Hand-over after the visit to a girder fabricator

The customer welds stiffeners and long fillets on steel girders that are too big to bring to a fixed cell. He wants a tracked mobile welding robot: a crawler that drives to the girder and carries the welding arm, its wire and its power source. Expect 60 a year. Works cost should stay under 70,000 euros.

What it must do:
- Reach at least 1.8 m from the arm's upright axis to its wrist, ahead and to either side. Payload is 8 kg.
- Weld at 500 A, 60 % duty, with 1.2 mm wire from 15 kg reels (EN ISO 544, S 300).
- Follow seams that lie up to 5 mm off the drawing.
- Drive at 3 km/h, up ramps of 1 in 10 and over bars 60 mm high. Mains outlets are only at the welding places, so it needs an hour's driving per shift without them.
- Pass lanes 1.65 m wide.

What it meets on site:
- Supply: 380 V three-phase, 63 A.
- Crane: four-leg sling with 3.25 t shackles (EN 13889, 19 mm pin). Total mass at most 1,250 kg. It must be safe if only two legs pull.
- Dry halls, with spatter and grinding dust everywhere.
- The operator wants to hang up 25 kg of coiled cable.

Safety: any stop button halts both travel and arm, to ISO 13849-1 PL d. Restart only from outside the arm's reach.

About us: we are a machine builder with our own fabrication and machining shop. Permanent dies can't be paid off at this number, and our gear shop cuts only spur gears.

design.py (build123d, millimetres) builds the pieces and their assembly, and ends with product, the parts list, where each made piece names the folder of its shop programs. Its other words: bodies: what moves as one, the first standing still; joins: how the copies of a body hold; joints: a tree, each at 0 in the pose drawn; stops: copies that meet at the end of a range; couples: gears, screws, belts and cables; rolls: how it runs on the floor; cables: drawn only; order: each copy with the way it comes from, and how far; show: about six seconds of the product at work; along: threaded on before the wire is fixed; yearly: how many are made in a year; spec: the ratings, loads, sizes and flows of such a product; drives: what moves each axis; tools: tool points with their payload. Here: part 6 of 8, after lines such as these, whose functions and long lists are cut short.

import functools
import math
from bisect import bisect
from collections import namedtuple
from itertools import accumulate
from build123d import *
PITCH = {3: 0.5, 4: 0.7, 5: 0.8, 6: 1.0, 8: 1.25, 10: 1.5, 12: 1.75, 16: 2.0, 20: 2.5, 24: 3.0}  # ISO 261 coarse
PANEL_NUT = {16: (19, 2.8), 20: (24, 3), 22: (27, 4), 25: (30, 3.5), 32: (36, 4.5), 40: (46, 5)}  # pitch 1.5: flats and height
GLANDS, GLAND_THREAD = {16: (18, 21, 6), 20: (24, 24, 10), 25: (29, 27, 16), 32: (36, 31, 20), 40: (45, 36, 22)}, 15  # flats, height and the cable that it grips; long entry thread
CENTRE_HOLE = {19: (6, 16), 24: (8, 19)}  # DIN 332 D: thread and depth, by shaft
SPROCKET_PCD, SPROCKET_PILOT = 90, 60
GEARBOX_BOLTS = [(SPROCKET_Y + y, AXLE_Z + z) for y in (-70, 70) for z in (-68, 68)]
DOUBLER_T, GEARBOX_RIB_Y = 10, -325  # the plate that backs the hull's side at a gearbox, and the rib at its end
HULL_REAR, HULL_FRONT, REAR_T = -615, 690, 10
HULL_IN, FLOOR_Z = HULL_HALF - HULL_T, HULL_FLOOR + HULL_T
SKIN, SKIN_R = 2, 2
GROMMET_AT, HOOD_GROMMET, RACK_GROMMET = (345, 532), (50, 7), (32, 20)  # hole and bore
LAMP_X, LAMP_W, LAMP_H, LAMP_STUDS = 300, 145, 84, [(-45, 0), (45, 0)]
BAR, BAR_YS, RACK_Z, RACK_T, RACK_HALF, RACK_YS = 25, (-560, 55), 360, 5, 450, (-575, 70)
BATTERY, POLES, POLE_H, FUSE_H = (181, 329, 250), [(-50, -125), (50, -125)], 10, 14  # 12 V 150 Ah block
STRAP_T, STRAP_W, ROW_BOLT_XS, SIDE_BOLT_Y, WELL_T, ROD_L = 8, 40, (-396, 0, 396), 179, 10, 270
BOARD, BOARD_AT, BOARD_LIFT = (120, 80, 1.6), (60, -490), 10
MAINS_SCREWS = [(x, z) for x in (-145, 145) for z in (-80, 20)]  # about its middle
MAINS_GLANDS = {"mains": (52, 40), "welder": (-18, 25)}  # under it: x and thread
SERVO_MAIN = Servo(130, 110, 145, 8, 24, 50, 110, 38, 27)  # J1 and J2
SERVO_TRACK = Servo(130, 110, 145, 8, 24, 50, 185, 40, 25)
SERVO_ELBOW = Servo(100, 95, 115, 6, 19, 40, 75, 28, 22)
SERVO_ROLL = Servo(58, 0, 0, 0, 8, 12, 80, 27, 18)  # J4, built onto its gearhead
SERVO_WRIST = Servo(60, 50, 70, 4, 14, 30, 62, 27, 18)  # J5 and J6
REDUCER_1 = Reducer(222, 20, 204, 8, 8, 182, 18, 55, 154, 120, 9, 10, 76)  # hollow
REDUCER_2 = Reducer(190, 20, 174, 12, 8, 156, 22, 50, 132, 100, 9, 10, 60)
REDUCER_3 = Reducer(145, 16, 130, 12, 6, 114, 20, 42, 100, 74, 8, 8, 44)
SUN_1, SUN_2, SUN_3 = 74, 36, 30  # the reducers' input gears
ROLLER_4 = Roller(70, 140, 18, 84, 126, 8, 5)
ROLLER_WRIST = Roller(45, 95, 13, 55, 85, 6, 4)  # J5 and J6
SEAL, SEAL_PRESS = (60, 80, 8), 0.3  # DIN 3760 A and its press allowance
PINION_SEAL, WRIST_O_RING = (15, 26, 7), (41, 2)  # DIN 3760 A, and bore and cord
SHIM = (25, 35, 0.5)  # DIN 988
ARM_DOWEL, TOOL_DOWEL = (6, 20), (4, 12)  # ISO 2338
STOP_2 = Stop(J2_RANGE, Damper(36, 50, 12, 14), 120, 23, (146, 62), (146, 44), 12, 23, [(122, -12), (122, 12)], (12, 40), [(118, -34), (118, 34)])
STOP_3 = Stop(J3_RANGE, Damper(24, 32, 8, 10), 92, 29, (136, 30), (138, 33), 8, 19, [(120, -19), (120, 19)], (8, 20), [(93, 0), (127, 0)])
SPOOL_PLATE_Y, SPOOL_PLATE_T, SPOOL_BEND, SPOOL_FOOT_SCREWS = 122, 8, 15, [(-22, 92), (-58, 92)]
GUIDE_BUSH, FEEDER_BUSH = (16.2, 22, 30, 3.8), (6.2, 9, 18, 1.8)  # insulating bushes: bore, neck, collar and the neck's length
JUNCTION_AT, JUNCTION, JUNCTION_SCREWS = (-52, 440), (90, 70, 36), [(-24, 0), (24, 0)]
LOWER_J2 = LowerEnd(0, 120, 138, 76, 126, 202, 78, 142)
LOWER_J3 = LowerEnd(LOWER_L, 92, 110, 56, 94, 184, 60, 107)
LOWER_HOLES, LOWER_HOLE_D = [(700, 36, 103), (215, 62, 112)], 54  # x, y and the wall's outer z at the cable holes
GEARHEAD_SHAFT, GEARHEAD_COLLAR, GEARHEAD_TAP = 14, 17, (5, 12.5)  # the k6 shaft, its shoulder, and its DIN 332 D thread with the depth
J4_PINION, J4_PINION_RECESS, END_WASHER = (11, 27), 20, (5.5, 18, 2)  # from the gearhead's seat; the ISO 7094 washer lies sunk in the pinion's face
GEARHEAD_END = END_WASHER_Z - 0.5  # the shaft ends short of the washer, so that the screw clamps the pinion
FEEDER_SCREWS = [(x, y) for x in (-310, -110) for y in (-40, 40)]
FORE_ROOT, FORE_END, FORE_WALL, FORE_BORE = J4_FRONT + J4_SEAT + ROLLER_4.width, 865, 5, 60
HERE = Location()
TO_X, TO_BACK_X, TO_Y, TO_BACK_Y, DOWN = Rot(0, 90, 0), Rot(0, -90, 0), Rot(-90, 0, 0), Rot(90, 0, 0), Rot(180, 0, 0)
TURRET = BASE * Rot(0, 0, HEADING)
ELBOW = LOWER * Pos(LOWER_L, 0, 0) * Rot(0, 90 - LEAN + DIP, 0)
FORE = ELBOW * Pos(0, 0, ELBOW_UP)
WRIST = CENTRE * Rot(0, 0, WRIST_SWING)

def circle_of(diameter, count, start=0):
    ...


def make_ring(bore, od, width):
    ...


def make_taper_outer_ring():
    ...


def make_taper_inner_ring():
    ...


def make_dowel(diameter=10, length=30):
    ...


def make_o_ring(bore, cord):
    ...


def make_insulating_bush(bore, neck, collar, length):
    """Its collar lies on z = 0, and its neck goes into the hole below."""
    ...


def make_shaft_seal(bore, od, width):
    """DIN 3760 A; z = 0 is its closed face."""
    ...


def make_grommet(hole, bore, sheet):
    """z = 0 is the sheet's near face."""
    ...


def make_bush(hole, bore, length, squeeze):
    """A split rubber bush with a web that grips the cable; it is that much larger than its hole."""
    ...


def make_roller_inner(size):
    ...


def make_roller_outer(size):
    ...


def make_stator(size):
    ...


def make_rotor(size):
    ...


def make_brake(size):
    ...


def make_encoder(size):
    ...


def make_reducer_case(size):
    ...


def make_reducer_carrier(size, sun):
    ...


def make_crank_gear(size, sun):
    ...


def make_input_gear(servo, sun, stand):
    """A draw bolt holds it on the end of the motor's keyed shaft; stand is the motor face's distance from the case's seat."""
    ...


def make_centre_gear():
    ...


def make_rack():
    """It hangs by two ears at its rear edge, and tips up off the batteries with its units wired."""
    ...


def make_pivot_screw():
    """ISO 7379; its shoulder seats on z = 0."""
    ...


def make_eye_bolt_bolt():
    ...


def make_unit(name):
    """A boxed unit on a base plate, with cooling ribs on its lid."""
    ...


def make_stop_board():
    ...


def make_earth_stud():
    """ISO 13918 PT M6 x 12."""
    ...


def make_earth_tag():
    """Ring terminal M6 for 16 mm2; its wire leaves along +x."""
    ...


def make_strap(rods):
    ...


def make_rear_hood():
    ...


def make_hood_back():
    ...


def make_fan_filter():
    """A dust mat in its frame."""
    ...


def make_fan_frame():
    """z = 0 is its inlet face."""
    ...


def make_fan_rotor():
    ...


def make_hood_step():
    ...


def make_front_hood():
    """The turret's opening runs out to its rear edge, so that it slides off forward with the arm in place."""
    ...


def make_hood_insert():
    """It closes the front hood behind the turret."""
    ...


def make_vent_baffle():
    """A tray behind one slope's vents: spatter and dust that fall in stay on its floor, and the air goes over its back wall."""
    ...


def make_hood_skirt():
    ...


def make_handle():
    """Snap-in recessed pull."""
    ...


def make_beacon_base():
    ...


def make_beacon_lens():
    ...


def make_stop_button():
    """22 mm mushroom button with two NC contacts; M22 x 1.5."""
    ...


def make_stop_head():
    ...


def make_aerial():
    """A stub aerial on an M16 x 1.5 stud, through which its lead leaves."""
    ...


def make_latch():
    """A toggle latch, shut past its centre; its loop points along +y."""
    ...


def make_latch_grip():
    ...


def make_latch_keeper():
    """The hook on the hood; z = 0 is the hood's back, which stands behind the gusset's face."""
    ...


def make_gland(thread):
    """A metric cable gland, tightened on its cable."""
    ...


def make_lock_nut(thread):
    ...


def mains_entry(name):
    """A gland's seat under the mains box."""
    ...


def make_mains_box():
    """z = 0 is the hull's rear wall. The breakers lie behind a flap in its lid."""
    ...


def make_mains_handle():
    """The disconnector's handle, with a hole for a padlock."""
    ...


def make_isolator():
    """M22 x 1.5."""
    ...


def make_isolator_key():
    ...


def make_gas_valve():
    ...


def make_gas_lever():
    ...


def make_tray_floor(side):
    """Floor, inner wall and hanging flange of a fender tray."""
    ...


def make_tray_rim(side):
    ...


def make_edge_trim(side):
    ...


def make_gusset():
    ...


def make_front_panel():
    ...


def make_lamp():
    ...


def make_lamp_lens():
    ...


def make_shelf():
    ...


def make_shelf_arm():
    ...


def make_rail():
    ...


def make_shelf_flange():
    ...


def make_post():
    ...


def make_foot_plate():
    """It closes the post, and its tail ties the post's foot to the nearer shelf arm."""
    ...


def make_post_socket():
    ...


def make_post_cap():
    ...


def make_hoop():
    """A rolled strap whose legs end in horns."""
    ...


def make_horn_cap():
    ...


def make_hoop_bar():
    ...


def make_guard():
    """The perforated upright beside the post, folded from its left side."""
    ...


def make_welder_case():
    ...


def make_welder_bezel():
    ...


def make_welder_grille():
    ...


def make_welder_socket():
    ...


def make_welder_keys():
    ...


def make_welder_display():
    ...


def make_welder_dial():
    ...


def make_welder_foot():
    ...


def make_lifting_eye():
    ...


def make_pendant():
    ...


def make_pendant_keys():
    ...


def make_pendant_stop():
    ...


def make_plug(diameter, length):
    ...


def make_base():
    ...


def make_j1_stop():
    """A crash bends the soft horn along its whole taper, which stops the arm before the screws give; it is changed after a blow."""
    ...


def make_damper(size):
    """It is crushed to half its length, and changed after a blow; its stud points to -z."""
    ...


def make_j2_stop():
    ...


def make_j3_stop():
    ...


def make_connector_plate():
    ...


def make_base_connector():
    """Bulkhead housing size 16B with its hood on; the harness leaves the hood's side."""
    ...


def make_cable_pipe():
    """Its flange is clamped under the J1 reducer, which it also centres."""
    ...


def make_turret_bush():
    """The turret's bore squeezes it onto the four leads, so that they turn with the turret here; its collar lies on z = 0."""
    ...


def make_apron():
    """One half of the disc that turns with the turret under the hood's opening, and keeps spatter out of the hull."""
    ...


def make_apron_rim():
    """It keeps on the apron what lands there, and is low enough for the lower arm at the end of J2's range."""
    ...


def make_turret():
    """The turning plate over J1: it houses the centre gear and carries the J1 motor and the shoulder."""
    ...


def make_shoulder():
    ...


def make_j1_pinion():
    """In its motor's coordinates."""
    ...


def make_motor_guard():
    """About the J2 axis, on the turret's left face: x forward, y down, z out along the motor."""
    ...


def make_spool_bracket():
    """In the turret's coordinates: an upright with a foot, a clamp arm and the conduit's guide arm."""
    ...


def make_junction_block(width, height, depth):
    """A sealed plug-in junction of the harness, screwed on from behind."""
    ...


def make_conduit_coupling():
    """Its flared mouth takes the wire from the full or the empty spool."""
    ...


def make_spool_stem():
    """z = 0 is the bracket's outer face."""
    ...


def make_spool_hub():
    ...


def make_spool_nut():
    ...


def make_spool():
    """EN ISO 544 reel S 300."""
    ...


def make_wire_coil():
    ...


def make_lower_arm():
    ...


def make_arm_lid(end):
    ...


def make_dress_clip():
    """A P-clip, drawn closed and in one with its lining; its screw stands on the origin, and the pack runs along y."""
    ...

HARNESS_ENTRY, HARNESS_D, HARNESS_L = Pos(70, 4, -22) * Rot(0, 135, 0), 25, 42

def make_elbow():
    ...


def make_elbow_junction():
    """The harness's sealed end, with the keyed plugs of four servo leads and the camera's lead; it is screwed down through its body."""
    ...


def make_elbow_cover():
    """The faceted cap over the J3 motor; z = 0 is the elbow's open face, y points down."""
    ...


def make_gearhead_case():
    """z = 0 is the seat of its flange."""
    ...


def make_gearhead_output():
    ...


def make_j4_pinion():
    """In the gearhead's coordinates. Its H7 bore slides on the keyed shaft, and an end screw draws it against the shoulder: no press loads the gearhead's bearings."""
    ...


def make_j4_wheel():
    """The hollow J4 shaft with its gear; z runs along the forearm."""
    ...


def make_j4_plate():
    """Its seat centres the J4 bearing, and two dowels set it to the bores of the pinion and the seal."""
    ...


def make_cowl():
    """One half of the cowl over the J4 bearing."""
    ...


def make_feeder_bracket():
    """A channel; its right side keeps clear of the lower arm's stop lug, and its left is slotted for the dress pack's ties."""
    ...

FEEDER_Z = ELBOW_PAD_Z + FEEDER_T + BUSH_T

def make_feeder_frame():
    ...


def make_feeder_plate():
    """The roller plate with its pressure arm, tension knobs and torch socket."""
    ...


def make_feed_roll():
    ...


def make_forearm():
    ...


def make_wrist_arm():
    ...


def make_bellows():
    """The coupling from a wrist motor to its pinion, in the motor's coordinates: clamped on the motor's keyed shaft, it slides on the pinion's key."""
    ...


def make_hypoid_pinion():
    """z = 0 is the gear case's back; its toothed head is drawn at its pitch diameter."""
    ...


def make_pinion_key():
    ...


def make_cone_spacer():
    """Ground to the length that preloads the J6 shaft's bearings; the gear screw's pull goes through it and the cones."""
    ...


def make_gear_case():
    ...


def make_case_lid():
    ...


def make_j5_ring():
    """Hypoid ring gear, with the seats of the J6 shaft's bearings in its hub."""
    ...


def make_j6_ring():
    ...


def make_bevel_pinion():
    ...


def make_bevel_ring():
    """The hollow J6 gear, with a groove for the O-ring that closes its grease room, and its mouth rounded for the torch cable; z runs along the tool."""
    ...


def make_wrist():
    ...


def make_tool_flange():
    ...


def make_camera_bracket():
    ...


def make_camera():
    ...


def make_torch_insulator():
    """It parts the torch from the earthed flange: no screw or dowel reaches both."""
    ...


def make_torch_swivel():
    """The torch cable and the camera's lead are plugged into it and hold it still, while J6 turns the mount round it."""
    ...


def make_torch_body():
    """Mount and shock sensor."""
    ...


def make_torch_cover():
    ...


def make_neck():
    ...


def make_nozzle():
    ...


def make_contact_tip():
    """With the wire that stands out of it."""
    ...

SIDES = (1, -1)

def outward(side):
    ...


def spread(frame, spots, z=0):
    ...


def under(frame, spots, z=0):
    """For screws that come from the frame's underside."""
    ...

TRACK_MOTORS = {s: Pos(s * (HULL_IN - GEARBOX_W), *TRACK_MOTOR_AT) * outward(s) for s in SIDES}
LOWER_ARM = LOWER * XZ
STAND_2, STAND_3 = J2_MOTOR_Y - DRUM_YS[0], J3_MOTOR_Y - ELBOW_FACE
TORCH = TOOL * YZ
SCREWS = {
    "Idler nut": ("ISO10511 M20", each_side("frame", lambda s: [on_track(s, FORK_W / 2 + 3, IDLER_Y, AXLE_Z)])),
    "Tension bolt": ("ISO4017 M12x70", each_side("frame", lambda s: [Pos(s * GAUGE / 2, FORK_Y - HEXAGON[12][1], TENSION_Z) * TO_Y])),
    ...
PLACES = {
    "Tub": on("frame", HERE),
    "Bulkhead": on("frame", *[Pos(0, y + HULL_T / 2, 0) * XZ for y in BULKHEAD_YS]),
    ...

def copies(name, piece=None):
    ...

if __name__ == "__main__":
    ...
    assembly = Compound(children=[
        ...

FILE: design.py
        *copies("Side strap", make_strap((-SIDE_BOLT_Y, SIDE_BOLT_Y))),  # Side strap
        *copies("Rack", make_rack()),  # Rack
        *copies("Rack pivot", make_pivot_screw()),  # Rack pivot
        *copies("Rack eye", make_eye_bolt_bolt()),  # Rack eye
        *copies("Rack grommet", make_grommet(*RACK_GROMMET, RACK_T)),  # Rack grommet
        *copies("Arm controller", make_unit("Arm controller")),  # Arm controller
        *copies("Traction drive", make_unit("Traction drive")),  # Traction drive
        *copies("Charger", make_unit("Charger")),  # Charger
        *copies("Vision computer", make_unit("Vision computer")),  # Vision computer
        *copies("Converter", make_unit("Converter")),  # Converter
        *copies("Contactor", make_unit("Contactor")),  # Contactor
        *copies("Radio receiver", make_unit("Radio receiver")),  # Radio receiver
        *copies("Hood socket", make_unit("Hood socket")),  # Hood socket
        *copies("Mains box", make_mains_box()),  # Mains box
        *copies("Mains handle", make_mains_handle()),  # Mains handle
        *copies("Network switch", make_unit("Network switch")),  # Network switch
        *copies("Safety relay", make_unit("Safety relay")),  # Safety relay
        *copies("Travel relay", make_unit("Travel relay")),  # Travel relay
        *copies("Stop board", make_stop_board()),  # Stop board
        *copies("Board spacer", make_ring(3.2, 6, BOARD_LIFT)),  # Board spacer
        *copies("Gland M16", make_gland(16)),  # Gland M16
        *copies("Gland nut M16", make_lock_nut(16)),  # Gland nut M16
        *copies("Gland M20", make_gland(20)),  # Gland M20
        *copies("Gland nut M20", make_lock_nut(20)),  # Gland nut M20
        *copies("Gland M25", make_gland(25)),  # Gland M25
        *copies("Gland M32", make_gland(32)),  # Gland M32
        *copies("Gland nut M32", make_lock_nut(32)),  # Gland nut M32
        *copies("Gland M40", make_gland(40)),  # Gland M40
        *copies("Earth stud", make_earth_stud()),  # Earth stud
        *copies("Earth tag", make_earth_tag()),  # Earth tag
        *copies("Isolator", make_isolator()),  # Isolator
        *copies("Isolator nut", make_lock_nut(22)),  # Isolator nut
        *copies("Isolator key", make_isolator_key()),  # Isolator key
        *copies("Right tray floor", make_tray_floor(1)),  # Right tray floor
        *copies("Right tray rim", make_tray_rim(1)),  # Right tray rim
        *copies("Right edge trim", make_edge_trim(1)),  # Right edge trim
        *copies("Left tray floor", make_tray_floor(-1)),  # Left tray floor
        *copies("Left tray rim", make_tray_rim(-1)),  # Left tray rim
        *copies("Left edge trim", make_edge_trim(-1)),  # Left edge trim
        *copies("Gusset", make_gusset()),  # Gusset
        *copies("Gas valve", make_gas_valve()),  # Gas valve
        *copies("Gas lever", make_gas_lever()),  # Gas lever
        *copies("Latch", make_latch()),  # Latch
        *copies("Latch grip", make_latch_grip()),  # Latch grip
        *copies("Latch keeper", make_latch_keeper()),  # Latch keeper
        *copies("Rear hood", make_rear_hood()),  # Rear hood
        *copies("Hood back", make_hood_back()),  # Hood back
        *copies("Hood step", make_hood_step()),  # Hood step
        *copies("Front hood", make_front_hood()),  # Front hood
        *copies("Hood insert", make_hood_insert()),  # Hood insert
        *copies("Hood skirt", make_hood_skirt()),  # Hood skirt
        *copies("Vent baffle", make_vent_baffle()),  # Vent baffle
        *copies("Fan filter", make_fan_filter()),  # Fan filter
        *copies("Fan frame", make_fan_frame()),  # Fan frame
        *copies("Fan rotor", make_fan_rotor()),  # Fan rotor
        *copies("Handle", make_handle()),  # Handle
        *copies("Grommet", make_grommet(*HOOD_GROMMET, SKIN)),  # Grommet
        *copies("Stop button", make_stop_button()),  # Stop button
        *copies("Stop head", make_stop_head()),  # Stop head
        *copies("Stop nut", make_lock_nut(22)),  # Stop nut
        *copies("Aerial", make_aerial()),  # Aerial
        *copies("Aerial nut", make_lock_nut(16)),  # Aerial nut
        *copies("Beacon base", make_beacon_base()),  # Beacon base
        *copies("Beacon lens", make_beacon_lens()),  # Beacon lens
        *copies("Front panel", make_front_panel()),  # Front panel
        *copies("Lamp", make_lamp()),  # Lamp
        *copies("Lamp lens", make_lamp_lens()),  # Lamp lens
        *copies("Shelf", make_shelf()),  # Shelf
        *copies("Shelf arm", make_shelf_arm()),  # Shelf arm
        *copies("Shelf flange", make_shelf_flange()),  # Shelf flange
        *copies("Rail", make_rail()),  # Rail
        *copies("Post", make_post()),  # Post
        *copies("Foot plate", make_foot_plate()),  # Foot plate
        *copies("Post cap", make_post_cap()),  # Post cap
        *copies("Post socket", make_post_socket()),  # Post socket
        *copies("Hoop", make_hoop()),  # Hoop
        *copies("Hoop bar", make_hoop_bar()),  # Hoop bar
        *copies("Horn cap", make_horn_cap()),  # Horn cap
        *copies("Guard", make_guard()),  # Guard
        *copies("Welder case", make_welder_case()),  # Welder case
        *copies("Welder bezel", make_welder_bezel()),  # Welder bezel
        *copies("Welder grille", make_welder_grille()),  # Welder grille
        *copies("Welder socket", make_welder_socket()),  # Welder socket
        *copies("Welder keys", make_welder_keys()),  # Welder keys
        *copies("Welder display", make_welder_display()),  # Welder display
        *copies("Welder dial", make_welder_dial()),  # Welder dial
        *copies("Welder foot", make_welder_foot()),  # Welder foot
        *copies("Welder eye", make_lifting_eye()),  # Welder eye
        *copies("Pendant", make_pendant()),  # Pendant
        *copies("Pendant keys", make_pendant_keys()),  # Pendant keys
        *copies("Pendant stop", make_pendant_stop()),  # Pendant stop
        *copies("Mains plug", make_plug(110, 240)),  # Mains plug
        *copies("Gas coupling", make_plug(26, 60)),  # Gas coupling
        *copies("Return plug", make_plug(44, 110)),  # Return plug
        *copies("Base", make_base()),  # Base
        *copies("Base dowel", make_dowel()),  # Base dowel
        *copies("Connector plate", make_connector_plate()),  # Connector plate
        *copies("Base connector", make_base_connector()),  # Base connector
        *copies("Motor connector", make_base_connector()),  # Motor connector
        *copies("Cable pipe", make_cable_pipe()),  # Cable pipe
        *copies("Turret bush", make_turret_bush()),  # Turret bush
        *copies("J1 stop", make_j1_stop()),  # J1 stop
        *copies("J1 case", make_reducer_case(REDUCER_1)),  # J1 case
        *copies("J1 carrier", make_reducer_carrier(REDUCER_1, SUN_1)),  # J1 carrier
        *copies("J1 crank gear", make_crank_gear(REDUCER_1, SUN_1)),  # J1 crank gear
        *copies("J1 centre gear", make_centre_gear()),  # J1 centre gear
        *copies("Turret", make_turret()),  # Turret
        *copies("Apron", make_apron()),  # Apron
        *copies("Apron rim", make_apron_rim()),  # Apron rim
        *copies("Shaft seal", make_shaft_seal(*SEAL)),  # Shaft seal
        *copies("Shoulder", make_shoulder()),  # Shoulder
        *copies("Shoulder dowel", make_dowel()),  # Shoulder dowel
        *copies("Main motor stator", make_stator(SERVO_MAIN)),  # Main motor stator
        *copies("Main motor rotor", make_rotor(SERVO_MAIN)),  # Main motor rotor
        *copies("Main motor brake", make_brake(SERVO_MAIN)),  # Main motor brake
        *copies("Main motor encoder", make_encoder(SERVO_MAIN)),  # Main motor encoder
        *copies("J1 pinion", make_j1_pinion()),  # J1 pinion
        *copies("J2 case", make_reducer_case(REDUCER_2)),  # J2 case
        *copies("J2 carrier", make_reducer_carrier(REDUCER_2, SUN_2)),  # J2 carrier
        *copies("J2 crank gear", make_crank_gear(REDUCER_2, SUN_2)),  # J2 crank gear
        *copies("J2 input gear", make_input_gear(SERVO_MAIN, SUN_2, STAND_2)),  # J2 input gear
        *copies("J2 stop", make_j2_stop()),  # J2 stop
        *copies("J2 stop dowel", make_dowel(*STOP_2.dowel)),  # J2 stop dowel
        *copies("J2 damper", make_damper(STOP_2.damper)),  # J2 damper
        *copies("Motor guard", make_motor_guard()),  # Motor guard
        *copies("Spool bracket", make_spool_bracket()),  # Spool bracket
        *copies("Turret junction", make_junction_block(*JUNCTION)),  # Turret junction
        *copies("Dress junction", make_junction_block(66, 50, 50)),  # Dress junction
        *copies("Conduit coupling", make_conduit_coupling()),  # Conduit coupling
        *copies("Coupling nut", make_lock_nut(16)),  # Coupling nut
        *copies("Guide bush", make_insulating_bush(*GUIDE_BUSH)),  # Guide bush
        *copies("Spool stem", make_spool_stem()),  # Spool stem
        *copies("Spool hub", make_spool_hub()),  # Spool hub
        *copies("Spool nut", make_spool_nut()),  # Spool nut
        *copies("Spool", make_spool()),  # Spool
        *copies("Wire coil", make_wire_coil()),  # Wire coil
        *copies("Lower arm", make_lower_arm()),  # Lower arm
        *copies("Arm bush", make_bush(LOWER_HOLE_D, 14, 14, 2)),  # Arm bush
        *copies("Dress clip", make_dress_clip()),  # Dress clip
        *copies("J2 lid", make_arm_lid(LOWER_J2)),  # J2 lid

        *copies("J3 lid", make_arm_lid(LOWER_J3)),  # J3 lid
        *copies("J3 case", make_reducer_case(REDUCER_3)),  # J3 case
        *copies("J3 carrier", make_reducer_carrier(REDUCER_3, SUN_3)),  # J3 carrier
        *copies("J3 crank gear", make_crank_gear(REDUCER_3, SUN_3)),  # J3 crank gear
        *copies("J3 input gear", make_input_gear(SERVO_ELBOW, SUN_3, STAND_3)),  # J3 input gear
        *copies("J3 stop", make_j3_stop()),  # J3 stop
        *copies("J3 stop dowel", make_dowel(*STOP_3.dowel)),  # J3 stop dowel
        *copies("J3 damper", make_damper(STOP_3.damper)),  # J3 damper
        *copies("Elbow", make_elbow()),  # Elbow
        *copies("Elbow bush", make_bush(HARNESS_D, 14, 16, 0.8)),  # Elbow bush
        *copies("J3 motor stator", make_stator(SERVO_ELBOW)),  # J3 motor stator
        *copies("J3 motor rotor", make_rotor(SERVO_ELBOW)),  # J3 motor rotor
        *copies("J3 motor brake", make_brake(SERVO_ELBOW)),  # J3 motor brake
        *copies("J3 motor encoder", make_encoder(SERVO_ELBOW)),  # J3 motor encoder
        *copies("Elbow junction", make_elbow_junction()),  # Elbow junction
        *copies("Elbow cover", make_elbow_cover()),  # Elbow cover
        *copies("Gearhead case", make_gearhead_case()),  # Gearhead case
        *copies("Gearhead output", make_gearhead_output()),  # Gearhead output
        *copies("J4 motor stator", make_stator(SERVO_ROLL)),  # J4 motor stator
        *copies("J4 motor rotor", make_rotor(SERVO_ROLL)),  # J4 motor rotor
        *copies("J4 motor brake", make_brake(SERVO_ROLL)),  # J4 motor brake
        *copies("J4 motor encoder", make_encoder(SERVO_ROLL)),  # J4 motor encoder
        *copies("J4 pinion", make_j4_pinion()),  # J4 pinion
        *copies("J4 pinion washer", make_ring(*END_WASHER)),  # J4 pinion washer
        *copies("J4 wheel", make_j4_wheel()),  # J4 wheel
        *copies("J4 plate", make_j4_plate()),  # J4 plate
        *copies("Arm dowel", make_dowel(*ARM_DOWEL)),  # Arm dowel
        *copies("J4 outer ring", make_roller_outer(ROLLER_4)),  # J4 outer ring
        *copies("J4 inner ring", make_roller_inner(ROLLER_4)),  # J4 inner ring
        *copies("Cowl", make_cowl()),  # Cowl
        *copies("Feeder bracket", make_feeder_bracket()),  # Feeder bracket
        *copies("Feeder bush", make_insulating_bush(*FEEDER_BUSH)),  # Feeder bush
        *copies("Feeder frame", make_feeder_frame()),  # Feeder frame
        *copies("Feeder plate", make_feeder_plate()),  # Feeder plate
        *copies("Feed roll", make_feed_roll()),  # Feed roll
        *copies("Forearm", make_forearm()),  # Forearm
        *copies("Forearm bush", make_bush(FORE_BORE, 48, 32, 2)),  # Forearm bush
        *copies("Wrist arm", make_wrist_arm()),  # Wrist arm
        *copies("Wrist motor stator", make_stator(SERVO_WRIST)),  # Wrist motor stator
        *copies("Wrist motor rotor", make_rotor(SERVO_WRIST)),  # Wrist motor rotor
        *copies("Wrist motor brake", make_brake(SERVO_WRIST)),  # Wrist motor brake
        *copies("Wrist motor encoder", make_encoder(SERVO_WRIST)),  # Wrist motor encoder
        *copies("Bellows", make_bellows()),  # Bellows
        *copies("Pinion seal", make_shaft_seal(*PINION_SEAL)),  # Pinion seal
        *copies("J5 pinion", make_hypoid_pinion()),  # J5 pinion
        *copies("J6 pinion", make_hypoid_pinion()),  # J6 pinion
        *copies("Pinion key", make_pinion_key()),  # Pinion key
        *copies("J5 ring gear", make_j5_ring()),  # J5 ring gear
        *copies("J6 ring gear", make_j6_ring()),  # J6 ring gear
        *copies("Bevel pinion", make_bevel_pinion()),  # Bevel pinion
        *copies("Bevel ring", make_bevel_ring()),  # Bevel ring
        *copies("Wrist O-ring", make_o_ring(*WRIST_O_RING)),  # Wrist O-ring
        *copies("Taper cup", make_taper_outer_ring()),  # Taper cup
        *copies("Taper cone", make_taper_inner_ring()),  # Taper cone
        *copies("Pinion shim", make_ring(*SHIM)),  # Pinion shim
        *copies("Cone spacer", make_cone_spacer()),  # Cone spacer
        *copies("Gear case", make_gear_case()),  # Gear case
        *copies("Case lid", make_case_lid()),  # Case lid
        *copies("Wrist outer ring", make_roller_outer(ROLLER_WRIST)),  # Wrist outer ring
        *copies("Wrist inner ring", make_roller_inner(ROLLER_WRIST)),  # Wrist inner ring
        *copies("Wrist", make_wrist()),  # Wrist
        *copies("Tool flange", make_tool_flange()),  # Tool flange
        *copies("Tool dowel", make_dowel(*TOOL_DOWEL)),  # Tool dowel
        *copies("Camera bracket", make_camera_bracket()),  # Camera bracket
        *copies("Camera", make_camera()),  # Camera
        *copies("Torch insulator", make_torch_insulator()),  # Torch insulator
        *copies("Torch body", make_torch_body()),  # Torch body
        *copies("Torch swivel", make_torch_swivel()),  # Torch swivel
        *copies("Torch cover", make_torch_cover()),  # Torch cover
        *copies("Neck", make_neck()),  # Neck
        *copies("Nozzle", make_nozzle()),  # Nozzle
        *copies("Contact tip", make_contact_tip()),  # Contact tip
        *copies("Idler nut"),  # Idler nut
        *copies("Tension bolt"),  # Tension bolt
        *copies("Tension nut"),  # Tension nut
        *copies("Tongue screw"),  # Tongue screw
        *copies("Mount screw"),  # Mount screw
        *copies("Gearbox bolt"),  # Gearbox bolt
        *copies("Track motor screw"),  # Track motor screw
        *copies("Sprocket bolt"),  # Sprocket bolt
        *copies("Pole screw"),  # Pole screw
        *copies("Strap rod"),  # Strap rod
        *copies("Strap nut"),  # Strap nut
        *copies("Rack screw"),  # Rack screw
        *copies("Rack eye nut"),  # Rack eye nut
        *copies("Unit screw"),  # Unit screw
        *copies("Board screw"),  # Board screw
        *copies("Earth nut"),  # Earth nut
        *copies("Mains box screw"),  # Mains box screw
        *copies("Gusset bolt"),  # Gusset bolt
        *copies("Tray bolt"),  # Tray bolt
        *copies("Tray screw"),  # Tray screw
        *copies("Tray nut"),  # Tray nut
        *copies("Hood screw"),  # Hood screw
        *copies("Clinch nut"),  # Clinch nut
        *copies("Insert screw"),  # Insert screw
        *copies("Fan screw"),  # Fan screw
        *copies("Fan nut"),  # Fan nut
        *copies("Latch screw"),  # Latch screw
        *copies("Keeper screw"),  # Keeper screw
        *copies("Keeper nut"),  # Keeper nut
        *copies("Beacon screw"),  # Beacon screw
        *copies("Panel screw"),  # Panel screw
        *copies("Lamp screw"),  # Lamp screw
        *copies("Shelf screw"),  # Shelf screw
        *copies("Welder screw"),  # Welder screw
        *copies("Base bolt"),  # Base bolt
        *copies("Connector screw"),  # Connector screw
        *copies("Socket screw"),  # Socket screw
        *copies("J1 stop screw"),  # J1 stop screw
        *copies("J1 stop bolt"),  # J1 stop bolt
        *copies("Apron screw"),  # Apron screw
        *copies("J1 carrier screw"),  # J1 carrier screw
        *copies("J1 case screw"),  # J1 case screw
        *copies("Shoulder screw"),  # Shoulder screw
        *copies("Main motor screw"),  # Main motor screw
        *copies("Pinion set screw"),  # Pinion set screw
        *copies("J2 case screw"),  # J2 case screw
        *copies("J2 draw bolt"),  # J2 draw bolt
        *copies("J2 stop screw"),  # J2 stop screw
        *copies("Motor guard screw"),  # Motor guard screw
        *copies("Spool bracket screw"),  # Spool bracket screw
        *copies("Junction screw"),  # Junction screw
        *copies("Spool stem nut"),  # Spool stem nut
        *copies("J2 carrier screw"),  # J2 carrier screw
        *copies("J3 carrier screw"),  # J3 carrier screw
        *copies("Lid screw"),  # Lid screw
        *copies("Dress clip screw"),  # Dress clip screw
        *copies("J3 case screw"),  # J3 case screw
        *copies("J3 draw bolt"),  # J3 draw bolt
        *copies("J3 stop screw"),  # J3 stop screw
        *copies("Grease plug"),  # Grease plug
        *copies("J3 motor screw"),  # J3 motor screw
        *copies("Elbow junction screw"),  # Elbow junction screw
        *copies("Elbow cover screw"),  # Elbow cover screw
        *copies("Gearhead screw"),  # Gearhead screw
        *copies("J4 pinion screw"),  # J4 pinion screw
        *copies("J4 plate screw"),  # J4 plate screw
        *copies("J4 bearing screw"),  # J4 bearing screw
        *copies("J4 wheel screw"),  # J4 wheel screw
        *copies("Cowl screw"),  # Cowl screw
        *copies("Pad screw"),  # Pad screw
        *copies("Feeder bracket screw"),  # Feeder bracket screw
        *copies("Feeder screw"),  # Feeder screw
        *copies("Wrist arm screw"),  # Wrist arm screw
        *copies("Wrist motor screw"),  # Wrist motor screw
        *copies("J6 gear screw"),  # J6 gear screw
        *copies("Gear case screw"),  # Gear case screw
        *copies("Case lid screw"),  # Case lid screw
        *copies("J5 bearing screw"),  # J5 bearing screw
        *copies("Wrist screw"),  # Wrist screw
        *copies("J6 bearing screw"),  # J6 bearing screw
        *copies("Flange screw"),  # Flange screw
        *copies("Camera screw"),  # Camera screw
        *copies("Insulator screw"),  # Insulator screw
        *copies("Torch screw"),  # Torch screw
        *copies("Torch cover screw"),  # Torch cover screw
    ])

STEEL, SHEET, IRON, CAST_ALU, ALU, GEAR_STEEL = "mild steel S235", "steel DC01", "cast iron", "aluminium A356", "aluminium 6061-T6", "alloy steel 42CrMo4"
YELLOW, DARK, GREY, BLACK = "#f0cc2c paint", "#33362f paint", "#6f7a72 paint", "#222326 paint"
ANODISED = "#222326 anodised"
GEARBOX = "track gearbox 30 to 1, 800 N m, oil bath, output on taper roller bearings"
POWER_SOURCE = "MIG welding power source 380 V three-phase, 500 A at 39 V"
MAINS_UNIT = "mains box 380 V 63 A, IP65, 17 modules, with lockable disconnector, residual-current breaker, three branch breakers and earth terminals"
FAN_UNIT = "axial fan 140 x 140 x 38 with brushless motor 24 V 13 W, 4250 rpm, 270 m3/h, 160 Pa"
J1_REDUCER = "hollow cycloidal reducer 32.5 to 1, 490 N m, with centre gear, angular-contact bearings and seal"
J2_REDUCER = "cycloidal reducer 153 to 1, 800 N m, with input gear, angular-contact bearings and seal"
J3_REDUCER = "cycloidal reducer 121 to 1, 340 N m, with input gear, angular-contact bearings and seal"
J4_GEARMOTOR = "AC servo motor 0.4 kW, 1.27 N m at 3000 rpm, 6000 rpm at most, with 24 V spring brake, absolute encoder and planetary gearbox 10 to 1"
# The wrist's gears are matched sets from a gear maker, since a hob can't cut them. They are drawn at their pitch faces, without teeth
J5_SET, J6_SET, BEVEL_SET = "hypoid reducer set 50 to 1, with 1 and 50 teeth", "hypoid reducer set 22.5 to 1, with 2 and 45 teeth", "hollow bevel reducer set 1.6 to 1"
LATCH = "toggle latch with adjustable loop, 1.6 kN"
TAPER_BEARING = "taper roller bearing 30202, 15 x 35 x 11.75"
FEEDER = "wire feed motor 24 V 100 W with worm gear, roller plate for 0.8 to 1.6 mm wire, encoder and gas valve"
TORCH_MOUNT = "through-arm torch mount for endless rotation, 500 A, with shock sensor, rotary joint for current and gas, and slip ring for gigabit Ethernet and 24 V"


def made(folder, material, finish, **more):
    return {"folder": folder, "material": material, "finish": finish, **more}


def bought(name, material, finish, grams, **more):
    return {"bought": name, "material": material, "finish": finish, "grams": grams, **more}


def at(frame, x=0, y=0, z=0):
    return [round(v, 4) for v in (frame * Pos(x, y, z)).position]


def way(frame, x=0, y=0, z=1):
    return [round(b - a, 5) for a, b in zip(frame.position, (frame * Pos(x, y, z)).position)]


def tapped_in(faces, size, depth, pitch=None):
    return [{"male": False, "d": size, "pitch": pitch or PITCH[size], "from": at(face), "to": at(face, z=-depth)} for face in faces]


def male(size, z0, z1, pitch=1.5):
    return [{"male": True, "d": size, "pitch": pitch, "from": [0, 0, z0], "to": [0, 0, z1]}]


def female(size):
    height = PANEL_NUT[size][1]
    return tapped_in([Pos(0, 0, height)], size, height, 1.5)


def output_threads(size):
    return tapped_in(spread(HERE, circle_of(size.out_pcd, size.out_count), size.face), size.out_screw, 2 * size.out_screw)


def centre_thread(size):
    return tapped_in([Pos(0, 0, size.reach)], *CENTRE_HOLE[size.shaft])


def damper_stud(size):
    return male(size.stud, -size.reach, 0, PITCH[size.stud])


def c(name, *numbers):
    """The copies of a piece: all of them, or those with these numbers."""
    return [f"{name}-{k}" for k in numbers or range(1, len(PLACES[name]) + 1)]


def motor(name, *numbers):
    return [copy for part in ("stator", "rotor", "brake", "encoder") for copy in c(f"{name} {part}", *numbers)]


def joined(kind, first, second):
    """Joins copy by copy, or each of the first to the one second."""
    return [[a, b, kind] for a, b in zip(first, second * len(first) if len(second) == 1 else second)]


def hinge(name, parent, frame, span=None, moves=None, **more):
    return {"name": name, "type": "hinge", "on": parent, "moves": moves or name, "at": at(frame), "axis": way(frame), **({"range": span} if span else {}), **more}


def put(copies, direction=None, travel=0, **more):
    return {"put": copies, **({"from": direction, "travel": travel} if direction else {}), **more}


def drive_in(name, *numbers, reach=0):
    """A step for each direction that these screws or nuts come from."""
    ways, size = {}, SCREWS[name][0].split(" M")[1]
    for copy in c(name, *numbers):
        ways.setdefault(tuple(round(v, 4) + 0.0 for v in way(PLACES[name][int(copy.rpartition("-")[2]) - 1][1])), []).append(copy)
    return [put(copies, list(direction), reach or int(size.split("x")[-1]) + 6) for direction, copies in ways.items()]


def flat(steps):
    return [s for step in steps for s in (flat(step) if isinstance(step, list) else [step])]


def group(name, *steps):
    return {"group": name, "steps": flat(steps)}


FRAME_OF = {"frame": HERE, "turret": TURRET, "lower arm": LOWER_ARM, "elbow": ELBOW, "forearm": FORE, "wrist": WRIST, "flange": TORCH, "torch swivel": TORCH}


def cable(d, finish, *route):
    """The route's points are in the coordinates of the body last named, or of the frame last given."""
    body_name, frame, points = "frame", HERE, []
    for item in route:
        if isinstance(item, str):
            body_name, frame = item, FRAME_OF[item]
        elif isinstance(item, Location):
            frame = item
        else:
            points.append((body_name, Vector(at(frame, *item))))
    legs = [b - a for (_, a), (_, b) in zip(points, points[1:])]
    ways = [legs[0], *(u + v for u, v in zip(legs, legs[1:])), legs[-1]]
    return {"d": d, "finish": finish, "through": [[name, list(point), [round(v, 4) for v in tangent.normalized()]] for (name, point), tangent in zip(points, ways)]}


PIECES = {
    "Tub": made("tub", STEEL, DARK),
    "Bulkhead": made("bulkhead", STEEL, DARK),
    "Seat web": made("seat_web", STEEL, DARK),
    "Side rib": made("side_rib", STEEL, DARK),
    "Doubler": made("doubler", STEEL, DARK),
    "Tray pad": made("tray_pad", STEEL, DARK),
    "Lifting lug": made("lifting_lug", "structural steel S355", YELLOW),
    "Lug rib": made("lug_rib", STEEL, DARK),
    "Arm seat": made("arm_seat", STEEL, DARK),
    "Rear wall": made("rear_wall", STEEL, DARK),
    "Front wall": made("front_wall", STEEL, YELLOW),
    "Rack bar": made("rack_bar", STEEL, DARK),
    "Rack lug": made("rack_lug", STEEL, DARK),
    "Deck": made("deck", STEEL, YELLOW),
    "Row well": made("row_well", STEEL, DARK, threads=tapped_in(spread(HERE, [(x, 0) for x in ROW_BOLT_XS], WELL_T), 8, WELL_T)),
    "Side well": made("side_well", STEEL, DARK, threads=tapped_in(spread(HERE, [(0, s * SIDE_BOLT_Y) for s in SIDES], WELL_T), 8, WELL_T)),
    "Lower beam": made("lower_beam", STEEL, GREY),
    "Upper beam": made("upper_beam", STEEL, GREY),
    "Guide strip": made("guide_strip", STEEL, GREY),
    "Beam cap": made("beam_cap", STEEL, GREY),
    "Beam nose": made("beam_nose", STEEL, GREY),
    "Outrigger": made("outrigger", STEEL, GREY),
    "Mount plate": made("mount_plate", STEEL, GREY),
    "Wheel axle": made("wheel_axle", "structural steel S355", "blackened steel"),
    "Road wheel": made("road_wheel", IRON, BLACK),
    "Idler": made("idler", IRON, BLACK),
    "Wheel bearing outer ring": bought("double-row ball bearing 3205-2RS C3, 25 x 52 x 20.6", "bearing steel", "ground steel", 110),
    "Wheel bearing inner ring": bought("double-row ball bearing 3205-2RS C3, 25 x 52 x 20.6", "bearing steel", "ground steel", 70),
    "Bore circlip": bought("bore circlip DIN 472 52 x 2, groove 55 x 2.15", "spring steel", "blackened spring steel", 9, flexible=True),
    "Shaft circlip": bought("shaft circlip DIN 471 25 x 1.2, groove 23.9 x 1.3", "spring steel", "blackened spring steel", 2, flexible=True),
    "Hub cap": bought("push-in sealing cap 52", "rubber NBR", "black rubber", 12),
    "Fork web": made("fork_web", STEEL, GREY),
    "Fork leg": made("fork_leg", STEEL, GREY),
    "Fork tongue": made("fork_tongue", STEEL, GREY),
    "Idler axle": made("idler_axle", "steel C45", "zinc steel"),
    "Idler spacer": made("idler_spacer", STEEL, "zinc steel"),
    "Idler washer": {"bought": "ISO7089 M20"},
    "Right gearbox case": bought(GEARBOX, "cast iron", "#3c3c42 paint", 12000, threads=tapped_in([(Pos(HULL_IN - DOUBLER_T, y, z) * outward(1)) for y, z in GEARBOX_BOLTS], 12, 24) + tapped_in(under(TRACK_MOTORS[1], circle_of(SERVO_TRACK.pcd, 4, 45)), 8, 13)),
    "Left gearbox case": bought(GEARBOX, "cast iron", "#3c3c42 paint", 12000, threads=tapped_in([(Pos(DOUBLER_T - HULL_IN, y, z) * outward(-1)) for y, z in GEARBOX_BOLTS], 12, 24) + tapped_in(under(TRACK_MOTORS[-1], circle_of(SERVO_TRACK.pcd, 4, 45)), 8, 13)),
    "Gearbox output": bought(GEARBOX, "alloy steel", "grey steel", 6500, threads=tapped_in(spread(HERE, circle_of(SPROCKET_PCD, 6)), 12, 19)),
    "Gearbox input": bought(GEARBOX, "alloy steel", "bright steel", 600),
    "Track motor stator": bought("brushless traction motor 72 V 3 kW, 14.3 N m at 2000 rpm, 3000 rpm at most, with Hall encoder and 24 V spring brake", "steel", "black paint", 8250),
    "Track motor rotor": bought("brushless traction motor 72 V 3 kW, 14.3 N m at 2000 rpm, 3000 rpm at most, with Hall encoder and 24 V spring brake", "steel", "bright steel", 3750),
    "Track motor brake": bought("brushless traction motor 72 V 3 kW, 14.3 N m at 2000 rpm, 3000 rpm at most, with Hall encoder and 24 V spring brake", "steel", "black paint", 2550),
    "Track motor encoder": bought("brushless traction motor 72 V 3 kW, 14.3 N m at 2000 rpm, 3000 rpm at most, with Hall encoder and 24 V spring brake", "PBT-GF30", "red plastic", 450),
    "Sprocket": made("sprocket", "wear steel 450 HB", BLACK),
    "Track": bought("rubber track belt 230 x 72 x 41 with steel cords and cores", "rubber", "#2a2422 rubber", 46000),
    "Battery": bought("sealed lead-acid traction battery 12 V 150 Ah", "PP", "dark grey plastic", 40000, threads=tapped_in(spread(HERE, POLES, BATTERY[2] + POLE_H), 8, 20)),
    "Battery packing": bought("self-adhesive EPDM sponge strip 4 x 16 with a wedge edge", "rubber EPDM", "black rubber", 29),
    "Pole fuse": bought("battery terminal fuses 150 A and 30 A, 80 V, in a twin holder", "copper", "red plastic", 110),
    "Row strap": made("row_strap", STEEL, BLACK),
    "Side strap": made("side_strap", STEEL, BLACK),
    "Rack": made("rack", STEEL, "zinc steel"),
    "Rack pivot": bought("shoulder screw 10 x 10, M8, ISO 7379, 12.9", "alloy steel 12.9", "blackened steel", 20.4, threads=male(8, -13, -2.8, PITCH[8])),
    "Rack eye": bought("eye bolt DIN580 M8, 140 kg, steel C15E, zinc-plated", "forged steel C15E", "zinc steel", 47, threads=male(8, -13, 0, PITCH[8])),
    "Rack grommet": bought("rubber grommet for a 32 hole, 5 mm panel", "rubber", "black rubber", 6),
    "Arm controller": bought("robot controller 380 V 3.8 kVA with six-axis servo amplifier, brake outputs, feeder drive, two-channel stop input, and its 24 V brake supply and the pendant's stop contacts brought out", "aluminium", "light grey paint", 42000),
    "Traction drive": bought("brushless traction drive 72 V 120 A with brake output and safe torque off", "aluminium", "aluminium", 2600),
    "Charger": bought("battery charger 380 V to 72 V 20 A", "aluminium", "aluminium", 3500),
    "Vision computer": bought("fanless vision computer 24 V 60 W", "aluminium", "black paint", 1800),
    "Converter": bought("DC converter 72 V to 24 V 15 A, fused", "aluminium", "aluminium", 700),
    "Contactor": bought("main contactor 72 V 200 A with mirror contact and branch fuses, coil 24 V 6 W", "PC", "black plastic", 650),
    "Radio receiver": bought("travel controller with radio receiver 24 V, aerial socket, two stop channels, a reset contact and a travel enable input", "PC", "grey plastic", 350),
    "Hood socket": bought("keyed plug and socket, 10 poles of 24 V 6 A, in a surface housing", "PA6", "grey plastic", 120),
    "Mains box": bought(MAINS_UNIT, "PC", "light grey plastic", 3400,
                        threads=tapped_in(under(HERE, MAINS_SCREWS), 8, 14) + [hole for name, (_, size) in MAINS_GLANDS.items() for hole in tapped_in([mains_entry(name)], size, GLAND_THREAD + 3, 1.5)]),
    "Mains handle": bought(MAINS_UNIT, "PA6", "red plastic", 25),
    "Network switch": bought("gigabit network switch 24 V, five ports", "aluminium", "blue paint", 250),
    "Safety relay": bought("safety relay 24 V, two channels with cross-fault detection, monitored reset, four force-guided NO contacts 6 A, ISO 13849-1 PL e", "PC", "yellow plastic", 280),
    "Travel relay": bought("relay 24 V with force-guided contacts, one NC and one NO of 6 A, in a surface housing", "PC", "black plastic", 60),
    "Stop board": made("stop_board", "FR4", "green"),
    "Board spacer": bought("aluminium spacer 3.2 x 6 x 10", "aluminium", "aluminium", 1),
    "Gland M16": bought("long-thread brass cable gland M16 x 1.5, cable 5 to 9 mm", "brass", "nickel", 45, threads=male(16, -GLAND_THREAD, 0)),
    "Gland nut M16": bought("lock nut M16 x 1.5", "brass", "nickel", 2.6, threads=female(16)),
    "Gland M20": bought("long-thread brass cable gland M20 x 1.5, cable 7 to 13 mm", "brass", "nickel", 70, threads=male(20, -GLAND_THREAD, 0)),
    "Gland nut M20": bought("lock nut M20 x 1.5", "brass", "nickel", 4.7, threads=female(20)),
    "Gland M25": bought("long-thread brass cable gland M25 x 1.5, cable 10 to 17 mm", "brass", "nickel", 105, threads=male(25, -GLAND_THREAD, 0)),
    "Gland M32": bought("long-thread brass cable gland M32 x 1.5, cable 13 to 21 mm", "brass", "nickel", 180, threads=male(32, -GLAND_THREAD, 0)),
    "Gland nut M32": bought("lock nut M32 x 1.5", "brass", "nickel", 12, threads=female(32)),
    "Gland M40": bought("long-thread brass cable gland M40 x 1.5, cable 19 to 28 mm", "brass", "nickel", 330, threads=male(40, -GLAND_THREAD, 0)),
    "Earth stud": bought("weld stud M6 x 12, ISO 13918 PT, steel 4.8, copper plated", "mild steel S235", "copper plated steel", 2, threads=male(6, 2, 12, 1)),
    "Earth tag": bought("crimp ring terminal M6 for 16 mm2 earth wire", "copper", "tin", 8),
    "Isolator": bought("battery isolator switch 72 V 250 A", "PA6", "black plastic", 260, threads=male(22, -REAR_T, 12)),
    "Isolator nut": bought("lock nut M22 x 1.5", "brass", "nickel", 8.5, threads=female(22)),
    "Isolator key": bought("key of the battery isolator", "PA6", "red plastic", 20),
    "Right tray floor": made("right_tray_floor", SHEET, YELLOW),
    "Right tray rim": made("right_tray_rim", SHEET, YELLOW),
    "Right edge trim": bought("edge trim with a steel clip core, for 2 mm sheet", "rubber", "black rubber", 110, flexible=True),
    "Left tray floor": made("left_tray_floor", SHEET, YELLOW),
    "Left tray rim": made("left_tray_rim", SHEET, YELLOW),
    "Left edge trim": bought("edge trim with a steel clip core, for 2 mm sheet", "rubber", "black rubber", 110, flexible=True),
    "Gusset": made("gusset", STEEL, YELLOW),
    "Gas valve": bought("shielding gas stop valve, bulkhead M16", "brass", "nickel", 240, threads=male(16, -REAR_T - 6, 0, 2)),
    "Gas lever": bought("shielding gas stop valve, bulkhead M16", "steel", "red paint", 40),
    "Latch": bought(LATCH, "steel", "zinc steel", 95),
    "Latch grip": bought(LATCH, "PVC", "red plastic", 7),
    "Latch keeper": bought("catch plate of the toggle latch", "steel", "zinc steel", 20),
    "Rear hood": made("rear_hood", SHEET, YELLOW),
    "Hood back": made("hood_back", SHEET, YELLOW),
    "Hood step": made("hood_step", SHEET, YELLOW),
    "Front hood": made("front_hood", SHEET, YELLOW),
    "Hood insert": made("hood_insert", SHEET, YELLOW),
    "Hood skirt": made("hood_skirt", SHEET, YELLOW),
    "Vent baffle": made("vent_baffle", SHEET, YELLOW),
    "Fan filter": bought("fan filter 140 x 140 with a flame-retardant dust mat", "PA6", "black plastic", 60),
    "Fan frame": bought(FAN_UNIT, "PBT-GF30", "black plastic", 290),
    "Fan rotor": bought(FAN_UNIT, "PBT-GF30", "dark grey plastic", 160),
    "Handle": bought("snap-in recessed pull 82 x 72", "PA6", "black plastic", 25),
    "Grommet": bought("rubber cord grip for a 50 hole, 7 mm cable", "rubber", "black rubber", 12),
    "Stop button": bought("latching mushroom stop switch, twist to release, two NC contacts, 24 V 6 A", "PA6", "black plastic", 42, threads=male(22, -13, 0)),
    "Stop head": bought("latching mushroom stop switch, twist to release, two NC contacts, 24 V 6 A", "PA6", "red plastic", 14),
    "Stop nut": bought("lock nut M22 x 1.5", "PA6", "grey plastic", 1.2, threads=female(22)),
    "Aerial": bought("stub aerial 2.4 GHz on an M16 x 1.5 stud, with coaxial lead and plug", "ABS", "black plastic", 70, threads=male(16, -14, 0)),
    "Aerial nut": bought("lock nut M16 x 1.5", "brass", "nickel", 2.6, threads=female(16)),
    "Beacon base": bought("LED beacon 24 V 5 W, red", "ABS", "#3a2a28 plastic", 220, threads=tapped_in(under(HERE, circle_of(60, 3)), 5, 14)),
    "Beacon lens": bought("LED beacon 24 V 5 W, red", "PC", "#e8303c plastic", 130),
    "Front panel": made("front_panel", "ABS", "#f0cc2c plastic"),
    "Lamp": bought("LED work lamp 24 V 18 W", "aluminium", "black paint", 420, threads=tapped_in(under(HERE, LAMP_STUDS), 6, 14)),
    "Lamp lens": bought("LED work lamp 24 V 18 W", "PC", "white plastic", 25),
    "Shelf": made("shelf", STEEL, YELLOW),
    "Shelf arm": made("shelf_arm", STEEL, YELLOW),
    "Shelf flange": made("shelf_flange", STEEL, YELLOW),
    "Rail": made("rail", STEEL, YELLOW),
    "Post": made("post", STEEL, YELLOW),
    "Foot plate": made("foot_plate", STEEL, YELLOW),
    "Post cap": made("post_cap", STEEL, YELLOW),
    "Post socket": made("post_socket", STEEL, YELLOW),
    "Hoop": made("hoop", STEEL, YELLOW),
    "Hoop bar": made("hoop_bar", STEEL, YELLOW),
    "Horn cap": bought("rubber end cap for flat bar 20 x 10", "rubber", "black rubber", 2.5),
    "Guard": made("guard", SHEET, YELLOW),
    "Welder case": bought(POWER_SOURCE, "steel", "#b9b39c paint", 56000),
    "Welder bezel": bought(POWER_SOURCE, "ABS", "#25282e plastic", 2200),
    "Welder grille": bought(POWER_SOURCE, "steel", "#c9ccd0 paint", 900),
    "Welder socket": bought(POWER_SOURCE, "PA6", "black plastic", 4),
    "Welder keys": bought(POWER_SOURCE, "PC", "#474c5c plastic", 300),
    "Welder display": bought(POWER_SOURCE, "PC", "#b82438 plastic", 30),
    "Welder dial": bought(POWER_SOURCE, "ABS", "#b8b8bc plastic", 40),
    "Welder foot": bought(POWER_SOURCE, "PA6", "black plastic", 110, threads=tapped_in([DOWN], 8, 20)),
    "Welder eye": bought(POWER_SOURCE, "steel", "zinc steel", 60),
    "Pendant": bought("teach pendant 24 V with stop button and enabling switch", "PC-ABS", "#2c2a2e plastic", 1150),
    "Pendant keys": bought("teach pendant 24 V with stop button and enabling switch", "PC", "#c4c8c4 plastic", 60),
    "Pendant stop": bought("teach pendant 24 V with stop button and enabling switch", "PA6", "red plastic", 15),
    "Mains plug": bought("IEC 60309 plug 380 V 63 A, three phases and earth", "PA6", "black plastic", 600),
    "Gas coupling": bought("gas quick coupling", "brass", "brass", 90),
    "Return plug": bought("weld return plug 500 A", "rubber", "black rubber", 320),
    "Base": made("base", IRON, YELLOW),
    "Base dowel": {"bought": "ISO2338 10x30"},
    "Connector plate": made("connector_plate", STEEL, BLACK),
    "Base connector": bought("keyed rectangular signal connector size 16B, 72 poles of 250 V 10 A and earth, with bulkhead housing, cable clamp and hood", "aluminium", "grey paint", 660),
    "Motor connector": bought("keyed modular power connector size 16B, 6 poles of 690 V 40 A, 12 poles of 830 V 16 A and earth, with screened bulkhead housing, cable clamp and hood", "aluminium", "grey paint", 720),
    "Cable pipe": made("cable_pipe", "steel C45", "blackened steel"),
    "Turret bush": bought("split rubber cable bush 68 with collar, for four leads of 10, 16, 16 and 20", "rubber", "black rubber", 48),
    "J1 stop": made("j1_stop", "structural steel S355", "blackened steel"),
    "J1 case": bought(J1_REDUCER, "alloy steel", "blackened steel", 6132),
    "J1 carrier": bought(J1_REDUCER, "alloy steel", "grey steel", 7738, threads=output_threads(REDUCER_1)),
    "J1 crank gear": bought(J1_REDUCER, "alloy steel", "bright steel", 95),
    "J1 centre gear": bought(J1_REDUCER, "alloy steel", "bright steel", 2500),
    "Turret": made("turret", IRON, YELLOW),
    "Apron": made("apron", SHEET, BLACK),
    "Apron rim": made("apron_rim", SHEET, BLACK),
    "Shaft seal": bought("rotary shaft seal 60 x 80 x 8, type A, nbr", "rubber", "black rubber", 28),
    "Shoulder": made("shoulder", CAST_ALU, YELLOW),
    "Shoulder dowel": {"bought": "ISO2338 10x30"},
    "Main motor stator": bought("AC servo motor 2 kW, 6.4 N m at 3000 rpm, 6000 rpm at most, with 24 V spring brake and absolute encoder", "steel", "black paint", 5500),
    "Main motor rotor": bought("AC servo motor 2 kW, 6.4 N m at 3000 rpm, 6000 rpm at most, with 24 V spring brake and absolute encoder", "steel", "bright steel", 2500, threads=centre_thread(SERVO_MAIN)),
    "Main motor brake": bought("AC servo motor 2 kW, 6.4 N m at 3000 rpm, 6000 rpm at most, with 24 V spring brake and absolute encoder", "steel", "black paint", 1700),
    "Main motor encoder": bought("AC servo motor 2 kW, 6.4 N m at 3000 rpm, 6000 rpm at most, with 24 V spring brake and absolute encoder", "PBT-GF30", "red plastic", 300),
    "J1 pinion": made("j1_pinion", GEAR_STEEL, "bright steel"),
    "J2 case": bought(J2_REDUCER, "alloy steel", "blackened steel", 4620),
    "J2 carrier": bought(J2_REDUCER, "alloy steel", "grey steel", 5830, threads=output_threads(REDUCER_2)),
    "J2 crank gear": bought(J2_REDUCER, "alloy steel", "bright steel", 120),
    "J2 input gear": bought(J2_REDUCER, "alloy steel", "bright steel", 270),
    "J2 stop": made("j2_stop", ALU, ANODISED),
    "J2 stop dowel": bought("hardened dowel pin 12 m6 x 40, steel, ISO 8734", "hardened steel, 60 HRC", "ground steel", 35.5),
    "J2 damper": bought("single-use crash damper 36 x 50 for robot axes, 900 J over 26 mm, 47 kN, stud M12", "co-polyester with steel ends", "black plastic", 135, threads=damper_stud(STOP_2.damper)),
    "Motor guard": made("motor_guard", SHEET, YELLOW),
    "Spool bracket": made("spool_bracket", "structural steel S355", YELLOW),
    "Turret junction": bought("plug-in harness junction with encoder battery, and separate power contacts of 630 V 30 A and earth", "PA6", "black plastic", 260, threads=tapped_in(under(HERE, JUNCTION_SCREWS), 6, 14)),
    "Dress junction": bought("insulated junction block for weld current, 500 A, gas and the feeder's 10-pole plug", "PA6", "black plastic", 380, threads=tapped_in(under(HERE, JUNCTION_SCREWS), 6, 14)),
    "Conduit coupling": bought("wire conduit quick coupling M16 x 1.5 with flared inlet", "brass", "nickel", 80, threads=male(16, -SPOOL_PLATE_T - 14, 0)),
    "Coupling nut": bought("lock nut M16 x 1.5", "brass", "nickel", 2.6, threads=female(16)),
    "Guide bush": bought("insulating shoulder bush M16, 22 x 30", "PA6", "black plastic", 2.5),
    "Spool stem": bought("spool holder for EN ISO 544 S 300, with friction drag brake and retaining nut, M16 stem", "steel", "zinc steel", 420, threads=male(16, -SPOOL_PLATE_T - 24, 0, 2)),
    "Spool hub": bought("spool holder for EN ISO 544 S 300, with friction drag brake and retaining nut, M16 stem", "PA6", "black plastic", 190),
    "Spool nut": bought("spool holder for EN ISO 544 S 300, with friction drag brake and retaining nut, M16 stem", "PA6", "black plastic", 50),
    "Spool": bought("spool S 300 with 15 kg of 1.2 mm welding wire", "PS", "#ddd6bc plastic", 750),
    "Wire coil": bought("spool S 300 with 15 kg of 1.2 mm welding wire", "steel", "bright steel", 15000),
    "Lower arm": made("lower_arm", CAST_ALU, YELLOW),
    "Arm bush": bought("split rubber cable bush 56 x 14", "rubber", "black rubber", 22),
    "Dress clip": bought("rubber-lined P-clip 28 mm, band 20 wide, long leg, M6", "steel", "black rubber", 32),
    "J2 lid": made("j2_lid", SHEET, YELLOW),
    "J3 lid": made("j3_lid", SHEET, YELLOW),
    "J3 case": bought(J3_REDUCER, "alloy steel", "blackened steel", 2100),
    "J3 carrier": bought(J3_REDUCER, "alloy steel", "grey steel", 2650, threads=output_threads(REDUCER_3)),
    "J3 crank gear": bought(J3_REDUCER, "alloy steel", "bright steel", 75),
    "J3 input gear": bought(J3_REDUCER, "alloy steel", "bright steel", 170),
    "J3 stop": made("j3_stop", ALU, ANODISED),
    "J3 stop dowel": bought("hardened dowel pin 8 m6 x 20, steel, ISO 8734", "hardened steel, 60 HRC", "ground steel", 7.9),
    "J3 damper": bought("single-use crash damper 24 x 32 for robot axes, 250 J over 16 mm, 21 kN, stud M8", "co-polyester with steel ends", "black plastic", 40, threads=damper_stud(STOP_3.damper)),
    "Elbow": made("elbow", CAST_ALU, YELLOW),
    "Elbow bush": bought("split rubber cable bush 26 x 14", "rubber", "black rubber", 5),
    "J3 motor stator": bought("AC servo motor 1 kW, 3.2 N m at 3000 rpm, 6000 rpm at most, with 24 V spring brake and absolute encoder", "steel", "black paint", 2475),
    "J3 motor rotor": bought("AC servo motor 1 kW, 3.2 N m at 3000 rpm, 6000 rpm at most, with 24 V spring brake and absolute encoder", "steel", "bright steel", 1125, threads=centre_thread(SERVO_ELBOW)),
    "J3 motor brake": bought("AC servo motor 1 kW, 3.2 N m at 3000 rpm, 6000 rpm at most, with 24 V spring brake and absolute encoder", "steel", "black paint", 765),
    "J3 motor encoder": bought("AC servo motor 1 kW, 3.2 N m at 3000 rpm, 6000 rpm at most, with 24 V spring brake and absolute encoder", "PBT-GF30", "red plastic", 135),
    "Elbow junction": bought("harness junction 74 x 46 x 22 with four keyed hybrid servo plugs of 630 V 14 A and a gigabit plug", "PA6", "black plastic", 190),

    "Elbow cover": made("elbow_cover", "PA12", YELLOW),
    "Gearhead case": bought(J4_GEARMOTOR, "aluminium", "black paint", 450),
    "Gearhead output": bought(J4_GEARMOTOR, "alloy steel", "bright steel", 450, threads=tapped_in([Pos(0, 0, GEARHEAD_END)], *GEARHEAD_TAP)),
    "J4 motor stator": bought(J4_GEARMOTOR, "steel", "black paint", 935),
    "J4 motor rotor": bought(J4_GEARMOTOR, "steel", "bright steel", 425),
    "J4 motor brake": bought(J4_GEARMOTOR, "steel", "black paint", 289),
    "J4 motor encoder": bought(J4_GEARMOTOR, "PBT-GF30", "red plastic", 51),
    "J4 pinion": made("j4_pinion", GEAR_STEEL, "bright steel"),
    "J4 pinion washer": bought("extra large washer ISO 7094 for M5, 5.5 x 18 x 2", "steel", "zinc steel", 3.6),
    "J4 wheel": made("j4_wheel", GEAR_STEEL, "bright steel"),
    "J4 plate": made("j4_plate", ALU, ANODISED),
    "Arm dowel": {"bought": "ISO2338 6x20"},
    "J4 outer ring": bought("sealed bolted crossed roller bearing 70 x 140 x 18, static 39 kN", "bearing steel", "ground steel", 900),
    "J4 inner ring": bought("sealed bolted crossed roller bearing 70 x 140 x 18, static 39 kN", "bearing steel", "ground steel", 620),
    "Cowl": made("cowl", "PA12", "#14161e plastic"),
    "Feeder bracket": made("feeder_bracket", STEEL, YELLOW),
    "Feeder bush": bought("insulating shoulder bush M6, 9 x 18", "PA6", "black plastic", 0.8),
    "Feeder frame": bought(FEEDER, "aluminium", "#241e24 paint", 4600, threads=tapped_in(under(HERE, FEEDER_SCREWS, FEEDER_Z), 6, 14)),
    "Feeder plate": bought(FEEDER, "aluminium", "#5a564e paint", 1100),
    "Feed roll": bought(FEEDER, "steel", "bright steel", 190),
    "Forearm": made("forearm", CAST_ALU, YELLOW),
    "Forearm bush": bought("rubber cable bush 62 x 48", "rubber", "black rubber", 38),
    "Wrist arm": made("wrist_arm", CAST_ALU, YELLOW),
    "Wrist motor stator": bought("AC servo motor 0.2 kW, 0.64 N m at 3000 rpm, 6000 rpm at most, with 24 V spring brake and absolute encoder", "steel", "black paint", 715),
    "Wrist motor rotor": bought("AC servo motor 0.2 kW, 0.64 N m at 3000 rpm, 6000 rpm at most, with 24 V spring brake and absolute encoder", "steel", "bright steel", 325),
    "Wrist motor brake": bought("AC servo motor 0.2 kW, 0.64 N m at 3000 rpm, 6000 rpm at most, with 24 V spring brake and absolute encoder", "steel", "black paint", 221),
    "Wrist motor encoder": bought("AC servo motor 0.2 kW, 0.64 N m at 3000 rpm, 6000 rpm at most, with 24 V spring brake and absolute encoder", "PBT-GF30", "red plastic", 39),
    "Bellows": bought("metal bellows coupling 30 x 40, 4.5 N m, keyed bores 14 and 12, one clamp hub", "aluminium", "aluminium", 55),
    "Pinion seal": bought("rotary shaft seal 15 x 26 x 7, type A, nbr", "rubber", "black rubber", 5),
    "J5 pinion": bought(J5_SET, "alloy steel", "bright steel", 200),
    "J6 pinion": bought(J6_SET, "alloy steel", "bright steel", 200),
    "Pinion key": bought("parallel key DIN 6885 B 4 x 4 x 12", "steel", "bright steel", 1.5),
    "J5 ring gear": bought(J5_SET, "alloy steel", "bright steel", 480),
    "J6 ring gear": bought(J6_SET, "alloy steel", "bright steel", 290),
